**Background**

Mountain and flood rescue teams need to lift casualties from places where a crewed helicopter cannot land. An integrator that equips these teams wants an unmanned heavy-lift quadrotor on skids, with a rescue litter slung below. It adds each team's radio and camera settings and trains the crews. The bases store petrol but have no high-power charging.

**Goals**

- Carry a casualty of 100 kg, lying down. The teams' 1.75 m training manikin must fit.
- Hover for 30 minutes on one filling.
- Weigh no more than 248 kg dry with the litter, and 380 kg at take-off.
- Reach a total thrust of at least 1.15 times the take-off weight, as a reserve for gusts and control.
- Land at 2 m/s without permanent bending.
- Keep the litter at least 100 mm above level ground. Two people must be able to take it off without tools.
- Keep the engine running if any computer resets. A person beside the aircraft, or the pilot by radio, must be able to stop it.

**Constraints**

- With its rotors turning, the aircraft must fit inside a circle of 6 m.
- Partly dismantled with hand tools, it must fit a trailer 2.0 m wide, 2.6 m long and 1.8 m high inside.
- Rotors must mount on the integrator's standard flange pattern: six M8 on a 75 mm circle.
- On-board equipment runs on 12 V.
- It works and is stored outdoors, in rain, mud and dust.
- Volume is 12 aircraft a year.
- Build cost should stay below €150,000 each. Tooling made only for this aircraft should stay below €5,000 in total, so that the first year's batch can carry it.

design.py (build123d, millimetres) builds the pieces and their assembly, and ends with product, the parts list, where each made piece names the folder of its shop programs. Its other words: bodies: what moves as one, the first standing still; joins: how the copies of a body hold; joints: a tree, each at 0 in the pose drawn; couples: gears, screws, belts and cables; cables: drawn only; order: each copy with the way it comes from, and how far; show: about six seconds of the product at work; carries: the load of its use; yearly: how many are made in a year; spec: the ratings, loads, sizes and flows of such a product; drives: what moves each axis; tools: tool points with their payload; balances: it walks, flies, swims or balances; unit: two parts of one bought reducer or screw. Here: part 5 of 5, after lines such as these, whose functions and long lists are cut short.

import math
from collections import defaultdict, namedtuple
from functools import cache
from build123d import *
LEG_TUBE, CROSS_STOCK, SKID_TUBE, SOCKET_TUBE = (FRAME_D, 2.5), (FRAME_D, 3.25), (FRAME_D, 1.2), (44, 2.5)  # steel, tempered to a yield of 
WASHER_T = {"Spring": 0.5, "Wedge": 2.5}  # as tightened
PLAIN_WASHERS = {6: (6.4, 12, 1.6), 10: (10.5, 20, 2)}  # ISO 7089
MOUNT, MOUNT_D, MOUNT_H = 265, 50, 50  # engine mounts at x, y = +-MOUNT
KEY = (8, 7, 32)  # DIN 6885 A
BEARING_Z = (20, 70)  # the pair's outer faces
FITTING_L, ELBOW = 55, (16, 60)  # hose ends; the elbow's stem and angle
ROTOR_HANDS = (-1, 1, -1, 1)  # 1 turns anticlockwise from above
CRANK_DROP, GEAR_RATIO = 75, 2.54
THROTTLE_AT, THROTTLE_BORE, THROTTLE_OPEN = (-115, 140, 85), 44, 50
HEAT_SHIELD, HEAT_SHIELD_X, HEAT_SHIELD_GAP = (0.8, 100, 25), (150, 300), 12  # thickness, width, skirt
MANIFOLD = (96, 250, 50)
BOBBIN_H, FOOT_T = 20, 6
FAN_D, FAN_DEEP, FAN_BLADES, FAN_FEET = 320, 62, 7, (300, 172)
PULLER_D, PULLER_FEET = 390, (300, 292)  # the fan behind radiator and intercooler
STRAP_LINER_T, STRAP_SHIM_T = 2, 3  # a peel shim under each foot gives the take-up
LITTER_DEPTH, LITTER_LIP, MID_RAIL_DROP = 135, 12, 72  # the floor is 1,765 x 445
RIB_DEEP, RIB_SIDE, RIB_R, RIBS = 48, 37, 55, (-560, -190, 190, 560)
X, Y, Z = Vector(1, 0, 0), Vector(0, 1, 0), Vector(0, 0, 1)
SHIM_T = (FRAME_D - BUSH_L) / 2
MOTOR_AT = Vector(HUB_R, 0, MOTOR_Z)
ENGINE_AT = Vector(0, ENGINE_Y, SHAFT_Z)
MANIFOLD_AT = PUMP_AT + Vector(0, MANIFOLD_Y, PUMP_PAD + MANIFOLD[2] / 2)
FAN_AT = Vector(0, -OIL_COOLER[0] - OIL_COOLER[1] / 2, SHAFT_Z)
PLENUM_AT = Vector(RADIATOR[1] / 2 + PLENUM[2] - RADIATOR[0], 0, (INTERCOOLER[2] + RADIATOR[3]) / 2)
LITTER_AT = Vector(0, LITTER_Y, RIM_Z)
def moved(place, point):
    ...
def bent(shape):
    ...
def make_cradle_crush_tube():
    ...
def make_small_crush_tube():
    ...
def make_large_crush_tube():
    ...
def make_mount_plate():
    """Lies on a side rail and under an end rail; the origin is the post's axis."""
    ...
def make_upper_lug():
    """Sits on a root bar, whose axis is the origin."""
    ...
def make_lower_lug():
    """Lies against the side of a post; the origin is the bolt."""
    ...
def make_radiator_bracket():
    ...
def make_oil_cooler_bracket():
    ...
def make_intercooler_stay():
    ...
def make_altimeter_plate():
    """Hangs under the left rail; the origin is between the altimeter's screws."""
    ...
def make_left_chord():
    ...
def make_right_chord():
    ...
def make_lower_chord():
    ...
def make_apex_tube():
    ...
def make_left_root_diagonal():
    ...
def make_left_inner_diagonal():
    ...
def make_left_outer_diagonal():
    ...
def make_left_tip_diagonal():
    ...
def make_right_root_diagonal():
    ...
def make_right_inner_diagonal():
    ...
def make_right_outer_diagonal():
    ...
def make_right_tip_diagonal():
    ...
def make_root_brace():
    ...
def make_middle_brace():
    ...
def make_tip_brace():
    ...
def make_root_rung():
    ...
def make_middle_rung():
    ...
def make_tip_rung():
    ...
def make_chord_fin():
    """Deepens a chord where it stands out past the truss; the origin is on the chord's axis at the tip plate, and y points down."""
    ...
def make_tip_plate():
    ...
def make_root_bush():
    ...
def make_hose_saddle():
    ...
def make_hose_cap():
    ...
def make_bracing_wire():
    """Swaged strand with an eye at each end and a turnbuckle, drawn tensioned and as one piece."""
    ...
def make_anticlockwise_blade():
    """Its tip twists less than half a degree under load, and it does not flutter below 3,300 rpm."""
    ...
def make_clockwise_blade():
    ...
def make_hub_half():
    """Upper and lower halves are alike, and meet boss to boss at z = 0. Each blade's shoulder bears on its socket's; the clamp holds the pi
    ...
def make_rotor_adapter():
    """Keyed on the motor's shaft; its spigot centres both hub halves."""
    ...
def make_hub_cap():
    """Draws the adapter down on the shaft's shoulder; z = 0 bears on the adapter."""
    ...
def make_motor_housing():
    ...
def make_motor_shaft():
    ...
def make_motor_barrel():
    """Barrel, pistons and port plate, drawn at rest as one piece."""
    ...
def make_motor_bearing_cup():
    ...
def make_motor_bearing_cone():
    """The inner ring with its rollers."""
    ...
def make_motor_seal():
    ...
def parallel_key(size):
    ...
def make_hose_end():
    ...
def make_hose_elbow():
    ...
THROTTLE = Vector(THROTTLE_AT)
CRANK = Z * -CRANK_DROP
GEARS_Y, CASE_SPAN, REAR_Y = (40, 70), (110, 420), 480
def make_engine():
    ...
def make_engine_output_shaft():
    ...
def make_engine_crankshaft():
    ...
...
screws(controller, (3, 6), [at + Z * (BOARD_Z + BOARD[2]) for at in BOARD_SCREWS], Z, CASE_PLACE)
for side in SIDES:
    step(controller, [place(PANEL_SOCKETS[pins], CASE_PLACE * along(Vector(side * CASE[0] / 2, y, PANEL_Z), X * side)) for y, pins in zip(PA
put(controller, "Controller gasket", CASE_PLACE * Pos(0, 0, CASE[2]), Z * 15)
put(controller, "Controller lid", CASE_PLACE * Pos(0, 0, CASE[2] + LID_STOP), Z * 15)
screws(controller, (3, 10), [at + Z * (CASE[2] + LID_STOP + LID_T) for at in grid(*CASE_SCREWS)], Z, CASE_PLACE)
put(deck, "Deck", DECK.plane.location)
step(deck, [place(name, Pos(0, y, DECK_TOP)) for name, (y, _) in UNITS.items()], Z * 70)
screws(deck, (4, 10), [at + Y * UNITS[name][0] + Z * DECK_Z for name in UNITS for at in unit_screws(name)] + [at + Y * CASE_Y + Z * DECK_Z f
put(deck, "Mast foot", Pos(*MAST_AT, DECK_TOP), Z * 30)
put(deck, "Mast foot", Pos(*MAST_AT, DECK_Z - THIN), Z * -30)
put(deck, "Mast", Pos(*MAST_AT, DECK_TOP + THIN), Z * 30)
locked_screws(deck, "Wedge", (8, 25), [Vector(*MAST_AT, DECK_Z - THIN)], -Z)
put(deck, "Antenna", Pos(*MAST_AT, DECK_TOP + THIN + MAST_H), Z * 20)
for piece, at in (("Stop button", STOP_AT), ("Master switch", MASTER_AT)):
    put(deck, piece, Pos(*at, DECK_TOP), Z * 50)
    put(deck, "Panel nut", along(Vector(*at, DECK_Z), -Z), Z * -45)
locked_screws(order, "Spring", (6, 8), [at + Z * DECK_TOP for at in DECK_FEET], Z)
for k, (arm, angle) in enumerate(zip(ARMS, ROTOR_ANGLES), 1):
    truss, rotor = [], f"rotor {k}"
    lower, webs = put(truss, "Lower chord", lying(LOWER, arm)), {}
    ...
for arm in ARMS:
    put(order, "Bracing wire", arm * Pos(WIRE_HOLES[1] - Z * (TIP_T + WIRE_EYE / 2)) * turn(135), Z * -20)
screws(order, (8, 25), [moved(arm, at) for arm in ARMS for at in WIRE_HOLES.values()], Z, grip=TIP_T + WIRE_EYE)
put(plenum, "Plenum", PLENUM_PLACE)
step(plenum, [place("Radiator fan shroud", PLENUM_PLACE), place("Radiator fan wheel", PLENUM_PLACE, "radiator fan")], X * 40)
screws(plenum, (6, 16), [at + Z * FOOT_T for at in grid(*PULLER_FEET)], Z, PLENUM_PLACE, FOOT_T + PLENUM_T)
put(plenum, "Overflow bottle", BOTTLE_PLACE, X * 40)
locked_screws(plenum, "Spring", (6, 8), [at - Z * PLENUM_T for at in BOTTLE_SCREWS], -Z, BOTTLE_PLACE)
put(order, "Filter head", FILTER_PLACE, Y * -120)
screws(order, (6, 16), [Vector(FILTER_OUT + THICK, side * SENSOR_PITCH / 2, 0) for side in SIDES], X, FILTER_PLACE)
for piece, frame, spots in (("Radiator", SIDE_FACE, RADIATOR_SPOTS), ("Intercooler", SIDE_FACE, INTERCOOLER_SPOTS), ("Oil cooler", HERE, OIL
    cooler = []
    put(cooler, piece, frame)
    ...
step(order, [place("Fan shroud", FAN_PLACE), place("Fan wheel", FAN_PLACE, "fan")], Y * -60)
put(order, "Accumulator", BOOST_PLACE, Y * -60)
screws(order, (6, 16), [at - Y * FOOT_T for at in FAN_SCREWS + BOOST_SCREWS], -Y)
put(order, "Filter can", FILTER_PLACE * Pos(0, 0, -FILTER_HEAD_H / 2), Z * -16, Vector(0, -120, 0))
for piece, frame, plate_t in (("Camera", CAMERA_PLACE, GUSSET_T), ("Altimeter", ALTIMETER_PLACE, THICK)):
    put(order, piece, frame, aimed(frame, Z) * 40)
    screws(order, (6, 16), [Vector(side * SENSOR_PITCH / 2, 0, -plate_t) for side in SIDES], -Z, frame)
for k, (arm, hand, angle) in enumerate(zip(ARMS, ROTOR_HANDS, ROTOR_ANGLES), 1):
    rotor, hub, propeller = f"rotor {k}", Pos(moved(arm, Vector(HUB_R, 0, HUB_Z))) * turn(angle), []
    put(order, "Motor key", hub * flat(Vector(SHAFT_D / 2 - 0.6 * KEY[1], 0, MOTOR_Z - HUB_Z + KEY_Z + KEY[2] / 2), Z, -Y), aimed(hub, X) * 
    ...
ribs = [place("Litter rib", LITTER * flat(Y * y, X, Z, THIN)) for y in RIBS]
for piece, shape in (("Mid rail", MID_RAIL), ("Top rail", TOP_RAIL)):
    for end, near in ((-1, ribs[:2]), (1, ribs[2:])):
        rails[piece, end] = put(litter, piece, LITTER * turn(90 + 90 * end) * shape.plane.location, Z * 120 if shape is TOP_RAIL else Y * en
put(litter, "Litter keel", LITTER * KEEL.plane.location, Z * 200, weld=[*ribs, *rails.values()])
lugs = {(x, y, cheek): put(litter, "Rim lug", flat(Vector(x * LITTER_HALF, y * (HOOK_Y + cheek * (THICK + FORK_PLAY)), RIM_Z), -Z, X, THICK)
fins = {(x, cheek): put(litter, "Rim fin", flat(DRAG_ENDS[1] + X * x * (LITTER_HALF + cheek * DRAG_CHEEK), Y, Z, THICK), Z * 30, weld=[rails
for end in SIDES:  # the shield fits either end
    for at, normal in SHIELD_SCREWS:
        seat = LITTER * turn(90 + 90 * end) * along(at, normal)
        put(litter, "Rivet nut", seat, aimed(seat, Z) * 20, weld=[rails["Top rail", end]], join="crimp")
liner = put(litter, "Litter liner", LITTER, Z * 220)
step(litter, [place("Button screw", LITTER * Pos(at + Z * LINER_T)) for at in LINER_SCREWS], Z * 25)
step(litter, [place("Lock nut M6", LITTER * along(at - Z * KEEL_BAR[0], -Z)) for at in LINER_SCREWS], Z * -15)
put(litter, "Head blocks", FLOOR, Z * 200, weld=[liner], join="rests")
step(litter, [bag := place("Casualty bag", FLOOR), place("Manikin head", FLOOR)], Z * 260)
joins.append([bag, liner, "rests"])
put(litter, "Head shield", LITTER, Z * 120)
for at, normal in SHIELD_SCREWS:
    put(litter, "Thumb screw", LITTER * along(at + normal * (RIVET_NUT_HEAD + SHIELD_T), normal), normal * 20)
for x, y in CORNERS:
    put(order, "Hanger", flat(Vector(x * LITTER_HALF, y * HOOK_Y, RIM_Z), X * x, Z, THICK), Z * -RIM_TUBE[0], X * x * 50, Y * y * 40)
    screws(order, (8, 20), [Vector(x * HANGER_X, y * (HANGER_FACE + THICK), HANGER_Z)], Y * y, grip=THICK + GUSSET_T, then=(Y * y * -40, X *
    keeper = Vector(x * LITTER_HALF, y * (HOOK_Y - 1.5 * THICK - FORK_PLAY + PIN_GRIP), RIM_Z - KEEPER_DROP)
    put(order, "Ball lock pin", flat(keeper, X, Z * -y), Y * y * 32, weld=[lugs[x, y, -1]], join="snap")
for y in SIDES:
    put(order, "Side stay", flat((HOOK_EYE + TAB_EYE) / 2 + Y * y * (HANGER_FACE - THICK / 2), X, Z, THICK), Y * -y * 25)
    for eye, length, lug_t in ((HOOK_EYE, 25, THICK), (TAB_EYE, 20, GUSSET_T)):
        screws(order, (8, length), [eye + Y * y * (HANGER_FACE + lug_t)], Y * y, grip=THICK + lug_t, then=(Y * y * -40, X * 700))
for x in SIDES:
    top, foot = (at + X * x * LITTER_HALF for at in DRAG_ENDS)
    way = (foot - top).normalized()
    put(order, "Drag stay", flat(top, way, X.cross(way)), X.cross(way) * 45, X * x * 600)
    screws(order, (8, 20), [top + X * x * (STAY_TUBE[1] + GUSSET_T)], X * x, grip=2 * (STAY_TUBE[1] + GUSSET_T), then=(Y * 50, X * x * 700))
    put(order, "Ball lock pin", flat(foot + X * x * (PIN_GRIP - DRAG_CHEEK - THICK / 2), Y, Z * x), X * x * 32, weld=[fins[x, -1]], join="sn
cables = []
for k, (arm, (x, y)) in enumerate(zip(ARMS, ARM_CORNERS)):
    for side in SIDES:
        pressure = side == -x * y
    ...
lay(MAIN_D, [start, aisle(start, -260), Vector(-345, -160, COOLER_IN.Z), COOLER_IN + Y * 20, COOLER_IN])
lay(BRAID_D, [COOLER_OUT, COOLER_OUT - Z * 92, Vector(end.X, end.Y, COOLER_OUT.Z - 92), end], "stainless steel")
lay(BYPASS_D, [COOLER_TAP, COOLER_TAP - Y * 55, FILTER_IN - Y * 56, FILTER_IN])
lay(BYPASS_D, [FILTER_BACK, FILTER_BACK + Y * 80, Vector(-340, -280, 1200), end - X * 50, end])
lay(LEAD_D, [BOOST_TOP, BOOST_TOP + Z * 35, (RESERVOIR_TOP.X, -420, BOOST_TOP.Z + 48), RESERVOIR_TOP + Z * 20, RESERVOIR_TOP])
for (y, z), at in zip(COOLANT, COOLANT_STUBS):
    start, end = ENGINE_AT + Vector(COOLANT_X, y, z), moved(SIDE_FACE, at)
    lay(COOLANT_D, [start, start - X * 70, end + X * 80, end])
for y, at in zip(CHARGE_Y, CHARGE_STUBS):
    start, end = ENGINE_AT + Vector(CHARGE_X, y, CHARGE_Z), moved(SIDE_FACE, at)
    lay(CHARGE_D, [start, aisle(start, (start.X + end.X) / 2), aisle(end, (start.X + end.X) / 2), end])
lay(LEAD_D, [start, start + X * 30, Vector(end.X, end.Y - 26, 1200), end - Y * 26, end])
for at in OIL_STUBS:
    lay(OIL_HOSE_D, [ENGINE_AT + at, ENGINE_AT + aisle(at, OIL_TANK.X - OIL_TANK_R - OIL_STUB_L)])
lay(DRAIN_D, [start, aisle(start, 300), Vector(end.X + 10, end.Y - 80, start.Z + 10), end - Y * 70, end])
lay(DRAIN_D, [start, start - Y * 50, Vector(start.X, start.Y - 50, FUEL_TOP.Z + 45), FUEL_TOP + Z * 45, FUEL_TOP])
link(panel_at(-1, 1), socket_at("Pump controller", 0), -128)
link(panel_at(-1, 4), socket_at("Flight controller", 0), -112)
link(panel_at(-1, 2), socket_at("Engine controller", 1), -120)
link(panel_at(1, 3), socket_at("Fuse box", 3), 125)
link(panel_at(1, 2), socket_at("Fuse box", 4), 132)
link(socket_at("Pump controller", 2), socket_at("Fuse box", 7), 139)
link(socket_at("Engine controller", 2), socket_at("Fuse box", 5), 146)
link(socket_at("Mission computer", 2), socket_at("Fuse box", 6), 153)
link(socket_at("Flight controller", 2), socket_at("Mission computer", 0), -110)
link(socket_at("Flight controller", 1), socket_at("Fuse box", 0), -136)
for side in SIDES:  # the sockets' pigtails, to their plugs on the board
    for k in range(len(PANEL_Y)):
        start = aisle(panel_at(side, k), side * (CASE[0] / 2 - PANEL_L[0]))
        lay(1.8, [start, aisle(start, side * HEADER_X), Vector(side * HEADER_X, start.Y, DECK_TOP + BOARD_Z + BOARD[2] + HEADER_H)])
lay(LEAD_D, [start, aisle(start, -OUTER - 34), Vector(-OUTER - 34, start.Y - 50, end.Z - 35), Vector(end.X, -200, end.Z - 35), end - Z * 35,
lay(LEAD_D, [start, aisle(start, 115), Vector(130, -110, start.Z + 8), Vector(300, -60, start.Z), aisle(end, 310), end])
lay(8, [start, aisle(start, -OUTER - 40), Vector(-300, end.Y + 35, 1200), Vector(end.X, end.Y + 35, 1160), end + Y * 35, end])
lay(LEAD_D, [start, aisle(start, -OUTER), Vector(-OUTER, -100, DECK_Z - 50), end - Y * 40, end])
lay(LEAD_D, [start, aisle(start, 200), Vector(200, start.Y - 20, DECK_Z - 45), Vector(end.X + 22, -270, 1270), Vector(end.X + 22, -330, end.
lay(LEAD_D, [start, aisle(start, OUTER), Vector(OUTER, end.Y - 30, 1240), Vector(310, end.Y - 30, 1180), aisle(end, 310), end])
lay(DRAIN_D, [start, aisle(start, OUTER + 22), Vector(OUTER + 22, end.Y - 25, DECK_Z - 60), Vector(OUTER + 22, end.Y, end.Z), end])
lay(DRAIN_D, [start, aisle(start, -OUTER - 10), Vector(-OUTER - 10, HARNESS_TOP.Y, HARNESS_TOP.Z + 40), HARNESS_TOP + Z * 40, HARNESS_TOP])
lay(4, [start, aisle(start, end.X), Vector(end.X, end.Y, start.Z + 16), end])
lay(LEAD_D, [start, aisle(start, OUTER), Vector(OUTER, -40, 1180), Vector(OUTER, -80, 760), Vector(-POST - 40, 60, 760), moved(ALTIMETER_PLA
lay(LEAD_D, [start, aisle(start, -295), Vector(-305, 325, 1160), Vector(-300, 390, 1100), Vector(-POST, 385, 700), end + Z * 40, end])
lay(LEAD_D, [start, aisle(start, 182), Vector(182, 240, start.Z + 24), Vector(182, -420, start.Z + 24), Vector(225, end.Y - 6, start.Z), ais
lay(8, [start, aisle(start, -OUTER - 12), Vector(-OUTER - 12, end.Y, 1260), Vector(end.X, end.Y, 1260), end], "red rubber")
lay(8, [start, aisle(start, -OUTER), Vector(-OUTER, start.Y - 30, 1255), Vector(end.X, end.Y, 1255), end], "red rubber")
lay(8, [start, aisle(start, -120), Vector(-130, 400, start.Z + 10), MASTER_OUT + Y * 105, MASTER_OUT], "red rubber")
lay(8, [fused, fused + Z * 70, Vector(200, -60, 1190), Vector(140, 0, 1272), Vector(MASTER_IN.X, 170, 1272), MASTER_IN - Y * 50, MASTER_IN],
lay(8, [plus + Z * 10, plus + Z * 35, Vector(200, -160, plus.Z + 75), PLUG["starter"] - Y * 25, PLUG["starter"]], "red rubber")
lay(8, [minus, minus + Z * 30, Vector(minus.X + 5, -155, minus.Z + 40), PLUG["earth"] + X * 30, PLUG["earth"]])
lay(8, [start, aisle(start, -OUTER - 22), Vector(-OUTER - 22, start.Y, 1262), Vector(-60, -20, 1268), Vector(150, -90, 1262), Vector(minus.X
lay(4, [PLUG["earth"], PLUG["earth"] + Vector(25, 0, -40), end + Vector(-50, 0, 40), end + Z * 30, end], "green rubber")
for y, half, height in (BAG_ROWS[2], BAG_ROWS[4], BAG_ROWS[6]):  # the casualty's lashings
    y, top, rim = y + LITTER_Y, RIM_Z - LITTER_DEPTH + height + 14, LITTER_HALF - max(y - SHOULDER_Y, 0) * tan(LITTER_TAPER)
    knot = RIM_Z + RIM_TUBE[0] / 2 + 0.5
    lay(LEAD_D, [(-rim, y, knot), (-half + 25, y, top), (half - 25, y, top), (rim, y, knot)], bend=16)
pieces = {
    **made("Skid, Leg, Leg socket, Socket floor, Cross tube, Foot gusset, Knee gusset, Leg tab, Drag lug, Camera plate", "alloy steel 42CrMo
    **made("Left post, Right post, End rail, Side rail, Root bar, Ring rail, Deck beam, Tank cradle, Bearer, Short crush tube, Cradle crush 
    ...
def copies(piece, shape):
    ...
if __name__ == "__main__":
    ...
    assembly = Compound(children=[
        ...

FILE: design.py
        *copies("Cradle crush tube", make_cradle_crush_tube()),  # Cradle crush tube
        *copies("Small crush tube", make_small_crush_tube()),  # Small crush tube
        *copies("Large crush tube", make_large_crush_tube()),  # Large crush tube
        *copies("Mount plate", make_mount_plate()),  # Mount plate
        *copies("Upper lug", make_upper_lug()),  # Upper lug
        *copies("Lower lug", make_lower_lug()),  # Lower lug
        *copies("Radiator bracket", make_radiator_bracket()),  # Radiator bracket
        *copies("Oil cooler bracket", make_oil_cooler_bracket()),  # Oil cooler bracket
        *copies("Intercooler stay", make_intercooler_stay()),  # Intercooler stay
        *copies("Altimeter plate", make_altimeter_plate()),  # Altimeter plate
        *copies("Left chord", make_left_chord()),  # Left chord
        *copies("Right chord", make_right_chord()),  # Right chord
        *copies("Lower chord", make_lower_chord()),  # Lower chord
        *copies("Apex tube", make_apex_tube()),  # Apex tube
        *copies("Root brace", make_root_brace()),  # Root brace
        *copies("Middle brace", make_middle_brace()),  # Middle brace
        *copies("Tip brace", make_tip_brace()),  # Tip brace
        *copies("Root rung", make_root_rung()),  # Root rung
        *copies("Middle rung", make_middle_rung()),  # Middle rung
        *copies("Tip rung", make_tip_rung()),  # Tip rung
        *copies("Root bush", make_root_bush()),  # Root bush
        *copies("Chord fin", make_chord_fin()),  # Chord fin
        *copies("Left root diagonal", make_left_root_diagonal()),  # Left root diagonal
        *copies("Left inner diagonal", make_left_inner_diagonal()),  # Left inner diagonal
        *copies("Left outer diagonal", make_left_outer_diagonal()),  # Left outer diagonal
        *copies("Left tip diagonal", make_left_tip_diagonal()),  # Left tip diagonal
        *copies("Right root diagonal", make_right_root_diagonal()),  # Right root diagonal
        *copies("Right inner diagonal", make_right_inner_diagonal()),  # Right inner diagonal
        *copies("Right outer diagonal", make_right_outer_diagonal()),  # Right outer diagonal
        *copies("Right tip diagonal", make_right_tip_diagonal()),  # Right tip diagonal
        *copies("Tip plate", make_tip_plate()),  # Tip plate
        *copies("Hose saddle", make_hose_saddle()),  # Hose saddle
        *copies("Hose cap", make_hose_cap()),  # Hose cap
        *copies("Clockwise blade", make_clockwise_blade()),  # Clockwise blade
        *copies("Anticlockwise blade", make_anticlockwise_blade()),  # Anticlockwise blade

        *copies("Hub half", make_hub_half()),  # Hub half
        *copies("Manifold", make_manifold()),  # Manifold
        *copies("Rotor adapter", make_rotor_adapter()),  # Rotor adapter
        *copies("Hub cap", make_hub_cap()),  # Hub cap
        *copies("Mast", make_mast()),  # Mast
        *copies("Bell housing", make_bell_housing()),  # Bell housing
        *copies("Controller case", make_controller_case()),  # Controller case
        *copies("Throttle sleeve", make_throttle_sleeve()),  # Throttle sleeve
        *copies("Servo bracket", make_servo_bracket()),  # Servo bracket
        *copies("Controller lid", make_controller_lid()),  # Controller lid
        *copies("Mast foot", make_mast_foot()),  # Mast foot
        *copies("Inner tank half", make_inner_tank_half()),  # Inner tank half
        *copies("Outer tank half", make_outer_tank_half()),  # Outer tank half
        *copies("Tank end", make_tank_end()),  # Tank end
        *copies("Tank baffle", make_tank_baffle()),  # Tank baffle
        *copies("Tank stop", make_tank_stop()),  # Tank stop
        *copies("Plenum", make_plenum()),  # Plenum
        *copies("Heat shield", make_heat_shield()),  # Heat shield
        *copies("Tank heat shield", make_tank_heat_shield()),  # Tank heat shield
        *copies("Deck", make_deck()),  # Deck
        *copies("Tank strap", make_tank_strap()),  # Tank strap
        *copies("Tank pad", make_tank_pad()),  # Tank pad
        *copies("Controller gasket", make_controller_gasket()),  # Controller gasket
        *copies("Controller board", make_controller_board()),  # Controller board
        *copies("Top rail", make_top_rail()),  # Top rail
        *copies("Mid rail", make_mid_rail()),  # Mid rail
        *copies("Litter rib", make_litter_rib()),  # Litter rib
        *copies("Litter keel", make_litter_keel()),  # Litter keel
        *copies("Rim lug", make_rim_lug()),  # Rim lug
        *copies("Rim fin", make_rim_fin()),  # Rim fin
        *copies("Hanger", make_hanger()),  # Hanger
        *copies("Side stay", make_side_stay()),  # Side stay
        *copies("Drag stay", make_drag_stay()),  # Drag stay
        *copies("Litter liner", make_litter_liner()),  # Litter liner
        *copies("Head shield", make_head_shield()),  # Head shield
        *copies("Motor housing", make_motor_housing()),  # Motor housing
        *copies("Motor shaft", make_motor_shaft()),  # Motor shaft
        *copies("Motor barrel", make_motor_barrel()),  # Motor barrel
        *copies("Motor bearing cup", make_motor_bearing_cup()),  # Motor bearing cup
        *copies("Motor bearing cone", make_motor_bearing_cone()),  # Motor bearing cone
        *copies("Motor seal", make_motor_seal()),  # Motor seal
        *copies("Motor key", parallel_key(KEY)),  # Motor key
        *copies("Engine", make_engine()),  # Engine
        *copies("Engine output shaft", make_engine_output_shaft()),  # Engine output shaft
        *copies("Engine crankshaft", make_engine_crankshaft()),  # Engine crankshaft
        *copies("Engine exhaust", make_engine_exhaust()),  # Engine exhaust
        *copies("Engine oil tank", make_engine_oil_tank()),  # Engine oil tank
        *copies("Engine oil cooler", make_engine_oil_cooler()),  # Engine oil cooler
        *copies("Engine alternator", make_engine_alternator()),  # Engine alternator
        *copies("Engine air filter", make_engine_air_filter()),  # Engine air filter
        *copies("Throttle spindle", make_throttle_spindle()),  # Throttle spindle
        *copies("Servo case", make_servo_case()),  # Servo case
        *copies("Servo output", make_servo_output()),  # Servo output
        *copies("Coupling", make_coupling()),  # Coupling
        *copies("Pump", make_pump()),  # Pump
        *copies("Pump shaft", make_pump_shaft()),  # Pump shaft
        *copies("Relief valve", make_relief_valve()),  # Relief valve
        *copies("Port plug", make_port_plug()),  # Port plug
        *copies("Hose end", make_hose_end()),  # Hose end
        *copies("Hose elbow", make_hose_elbow()),  # Hose elbow
        *copies("Return elbow", make_return_elbow()),  # Return elbow
        *copies("Fuel pump", make_fuel_pump()),  # Fuel pump
        *copies("Battery fuse", make_battery_fuse()),  # Battery fuse
        *copies("O-ring", make_o_ring()),  # O-ring
        *copies("Reservoir", make_reservoir()),  # Reservoir
        *copies("Suction hose", bent(SUCTION_HOSE)),  # Suction hose
        *copies("Hose clip", make_hose_clip()),  # Hose clip
        *copies("Accumulator", make_accumulator()),  # Accumulator
        *copies("Filter head", make_filter_head()),  # Filter head
        *copies("Filter can", make_filter_can()),  # Filter can
        *copies("Radiator", make_radiator()),  # Radiator
        *copies("Overflow bottle", make_overflow_bottle()),  # Overflow bottle
        *copies("Radiator fan shroud", fan_shroud(PULLER_D, PULLER_FEET)),  # Radiator fan shroud
        *copies("Radiator fan wheel", fan_wheel(PULLER_D)),  # Radiator fan wheel
        *copies("Intercooler", make_intercooler()),  # Intercooler
        *copies("Oil cooler", make_oil_cooler()),  # Oil cooler
        *copies("Fan shroud", fan_shroud(FAN_D, FAN_FEET)),  # Fan shroud
        *copies("Fan wheel", fan_wheel(FAN_D)),  # Fan wheel
        *copies("Filler neck", make_filler_neck()),  # Filler neck
        *copies("Filler cap", make_filler_cap()),  # Filler cap
        *copies("Tank outlet", make_tank_outlet()),  # Tank outlet
        *copies("Fuel cock", make_fuel_cock()),  # Fuel cock
        *copies("Drain valve", make_drain_valve()),  # Drain valve
        *copies("Level sender", make_level_sender()),  # Level sender
        *copies("Strap liner", bent(STRAP_LINER)),  # Strap liner
        *copies("Strap shim", washer(6.4, 20, STRAP_SHIM_T)),  # Strap shim
        *copies("Shield spacer", washer(8.4, 14, HEAT_SHIELD_GAP)),  # Shield spacer
        *copies("Battery", make_battery()),  # Battery
        *copies("Pump controller", sealed_unit("Pump controller")),  # Pump controller
        *copies("Flight controller", sealed_unit("Flight controller")),  # Flight controller
        *copies("Mission computer", sealed_unit("Mission computer")),  # Mission computer
        *copies("Engine controller", sealed_unit("Engine controller")),  # Engine controller
        *copies("Fuse box", sealed_unit("Fuse box")),  # Fuse box
        *copies("Antenna", make_antenna()),  # Antenna
        *copies("Stop button", make_stop_button()),  # Stop button
        *copies("Master switch", make_master_switch()),  # Master switch
        *copies("Panel nut", make_panel_nut()),  # Panel nut
        *copies("Camera", make_camera()),  # Camera
        *copies("Altimeter", make_altimeter()),  # Altimeter
        *copies("Bracing wire", make_bracing_wire()),  # Bracing wire
        *copies("Engine mount", rubber_mount(MOUNT_D, MOUNT_H, ENGINE_MOUNT_THREADS)),  # Engine mount
        *copies("Deck bobbin", rubber_mount(20, BOBBIN_H, DECK_BOBBIN_THREADS)),  # Deck bobbin
        *copies("Cooler bobbin", rubber_mount(25, BOBBIN_H, COOLER_BOBBIN_THREADS)),  # Cooler bobbin
        *copies("Skid plug", tube_plug(SKID_TUBE)),  # Skid plug
        *copies("Casualty bag", make_casualty_bag()),  # Casualty bag
        *copies("Manikin head", make_manikin_head()),  # Manikin head
        *copies("Head blocks", make_head_blocks()),  # Head blocks
        *copies("Wedge washer M8", washer(8.7, 13.5, WASHER_T["Wedge"])),  # Wedge washer M8
        *copies("Wedge washer M10", washer(10.7, 16.6, WASHER_T["Wedge"])),  # Wedge washer M10
        *copies("Spring washer M6", washer(6.4, 12, WASHER_T["Spring"])),  # Spring washer M6
        *copies("Spring washer M10", washer(10.5, 20, WASHER_T["Spring"])),  # Spring washer M10
        *copies("Root shim", washer(10.5, 30, SHIM_T)),  # Root shim
        *copies("Rivet nut", make_rivet_nut()),  # Rivet nut
        *copies("Thumb screw", make_thumb_screw()),  # Thumb screw
        *copies("Panel socket", make_panel_socket()),  # Panel socket
        *copies("Four-pin socket", make_panel_socket()),  # Four-pin socket
        *copies("Five-pin socket", make_panel_socket()),  # Five-pin socket
        *copies("Six-pin socket", make_panel_socket()),  # Six-pin socket
        *copies("Ball lock pin", make_ball_lock_pin()),  # Ball lock pin
        *copies("Socket bolt", cap_screw(10, FITTED_LENGTHS["Socket bolt"])),  # Socket bolt
        *copies("Root bolt", cap_screw(10, FITTED_LENGTHS["Root bolt"])),  # Root bolt
        *copies("Washer M6", washer(*PLAIN_WASHERS[6])),  # Washer M6
        *copies("Washer M10", washer(*PLAIN_WASHERS[10])),  # Washer M10
        *copies("Button screw", make_button_screw()),  # Button screw
        *copies("Set screw", make_set_screw()),  # Set screw
        *copies("Screw M3x6", cap_screw(3, 6)),  # Screw M3x6
        *copies("Screw M3x10", cap_screw(3, 10)),  # Screw M3x10
        *copies("Screw M4x10", cap_screw(4, 10)),  # Screw M4x10
        *copies("Screw M6x8", cap_screw(6, 8)),  # Screw M6x8

        *copies("Screw M6x12", cap_screw(6, 12)),  # Screw M6x12
        *copies("Screw M6x16", cap_screw(6, 16)),  # Screw M6x16
        *copies("Screw M6x25", cap_screw(6, 25)),  # Screw M6x25
        *copies("Screw M6x45", cap_screw(6, 45)),  # Screw M6x45
        *copies("Screw M6x80", cap_screw(6, 80)),  # Screw M6x80
        *copies("Screw M8x20", cap_screw(8, 20)),  # Screw M8x20
        *copies("Screw M8x25", cap_screw(8, 25)),  # Screw M8x25
        *copies("Screw M8x55", cap_screw(8, 55)),  # Screw M8x55
        *copies("Screw M8x65", cap_screw(8, 65)),  # Screw M8x65
        *copies("Screw M8x70", cap_screw(8, 70)),  # Screw M8x70
        *copies("Screw M8x80", cap_screw(8, 80)),  # Screw M8x80
        *copies("Screw M10x16", cap_screw(10, 16)),  # Screw M10x16
        *copies("Screw M10x40", cap_screw(10, 40)),  # Screw M10x40
        *copies("Screw M10x50", cap_screw(10, 50)),  # Screw M10x50
        *copies("Screw M10x60", cap_screw(10, 60)),  # Screw M10x60
        *copies("Screw M12x30", cap_screw(12, 30)),  # Screw M12x30
        *copies("Lock nut M6", lock_nut(6)),  # Lock nut M6
        *copies("Lock nut M8", lock_nut(8)),  # Lock nut M8
        *copies("Lock nut M10", lock_nut(10)),  # Lock nut M10
    ])

ROTORS = [f"rotor {k}" for k in range(1, len(ARMS) + 1)]
product = {
    "name": "Hydraulic heavy-lift quadrotor with rescue litter",
    "yearly": 12,
    "pieces": pieces,
    "bodies": dict(bodies),
    "joins": joins,
    "joints": [
        *({"name": rotor, "type": "hinge", "on": "frame", "moves": rotor, "at": list(moved(arm, MOTOR_AT + Z * sum(BEARING_Z) / 2)), "axis": [0, 0, hand]} for rotor, arm, hand in zip(ROTORS, ARMS, ROTOR_HANDS)),
        {"name": "pump shaft", "type": "hinge", "on": "frame", "moves": "pump shaft", "at": list(ENGINE_AT), "axis": [0, 1, 0]},
        {"name": "crankshaft", "type": "hinge", "on": "frame", "moves": "crankshaft", "at": list(ENGINE_AT + CRANK + Y * CASE_SPAN[0]), "axis": [0, 1, 0]},
        {"name": "throttle", "type": "hinge", "on": "frame", "moves": "throttle", "at": list(ENGINE_AT + THROTTLE), "axis": [1, 0, 0], "range": [-THROTTLE_OPEN, 90 - THROTTLE_OPEN]},
        {"name": "fan", "type": "hinge", "on": "frame", "moves": "fan", "at": list(FAN_AT - Y * FAN_DEEP), "axis": [0, 1, 0]},
        {"name": "radiator fan", "type": "hinge", "on": "frame", "moves": "radiator fan", "at": list(PLENUM_AT + X * FAN_DEEP), "axis": [1, 0, 0]},
    ],
    "couples": [{"follows": "crankshaft", "drive": "pump shaft", "ratio": -GEAR_RATIO, "between": ["Engine crankshaft-1", "Engine output shaft-1"], "unit": True}],
    "drives": [
        # 0.28 N m a bar. With its blades' twist under load, a rotor takes 53 N m for 800 N at 2,100 rpm, 62 for its 930 N of hover at 2,250, and 83 for 1,210 N at 2,540; the engine sustains 80.
        # Oil alone links the pump to the motors, so no couple joins them
        *({"joint": rotor, "by": [f"Motor housing-{k}", f"Motor shaft-{k}"], "rated": 80, "peak": 83, "speed": 2540 * 6} for k, rotor in enumerate(ROTORS, 1)),
        {"joint": "pump shaft", "by": ["Engine-1", "Engine output shaft-1"], "rated": 435, "peak": 435, "speed": 2280 * 6},
        {"joint": "throttle", "by": ["Servo case-1", "Servo output-1"], "rated": 2.7, "peak": 5, "speed": 200},
        {"joint": "fan", "by": ["Fan shroud-1", "Fan wheel-1"], "rated": 0.35, "peak": 0.7, "speed": 2600 * 6},
        {"joint": "radiator fan", "by": ["Radiator fan shroud-1", "Radiator fan wheel-1"], "rated": 1.1, "peak": 2.2, "speed": 2800 * 6},
    ],
    "tools": [{"on": "Litter liner-1", "at": list(LITTER_AT - Z * LITTER_DEPTH), "payload_kg": 100}],
    "carries": [{"on": [f"Litter rib-{k}" for k in range(1, len(RIBS) + 1)], "newtons": 1000}],
    "balances": True,
    "cables": cables,
    "order": order,
    "show": [
        {"move": {"throttle": -THROTTLE_OPEN + 10, "pump shaft": 180, "fan": 360, "radiator fan": 360}, "seconds": 1},
        {"move": {"throttle": 10, "pump shaft": 720, "fan": 1080, "radiator fan": 1080, **{rotor: 360 for rotor in ROTORS}}, "seconds": 1.5},
        {"move": {"throttle": 90 - THROTTLE_OPEN, "pump shaft": 1800, "fan": 2520, "radiator fan": 2520, **{rotor: 1440 for rotor in ROTORS}}, "seconds": 2, "steady": True},
        {"move": {"throttle": 0, "pump shaft": 2520, "fan": 3600, "radiator fan": 3600, **{rotor: 2160 + 120 * hand for rotor, hand in zip(ROTORS, ROTOR_HANDS)}}, "seconds": 1.5, "steady": True},
    ],
    "spec": {"grams": 248000, "volts": 12, "mates": [["Rotor adapter-1", "PCD 75"]],
             "loads": [*({"on": f"Rotor adapter-{k}", "newtons": 930, "way": [0, 0, 1]} for k in range(1, len(ARMS) + 1)), {"in": "Manifold-1", "bar": 380}],
             "flows": [{"of": "hydraulic oil", "bar": 305, "in": list(MANIFOLD_AT + riser - Z * (MANIFOLD[2] / 2 - 3)), "out": list(MANIFOLD_AT + at - way * (FITTING_L - 3)), "bore": 9} for riser, (at, way) in zip(RISERS, SIDE_PORTS)]},
}
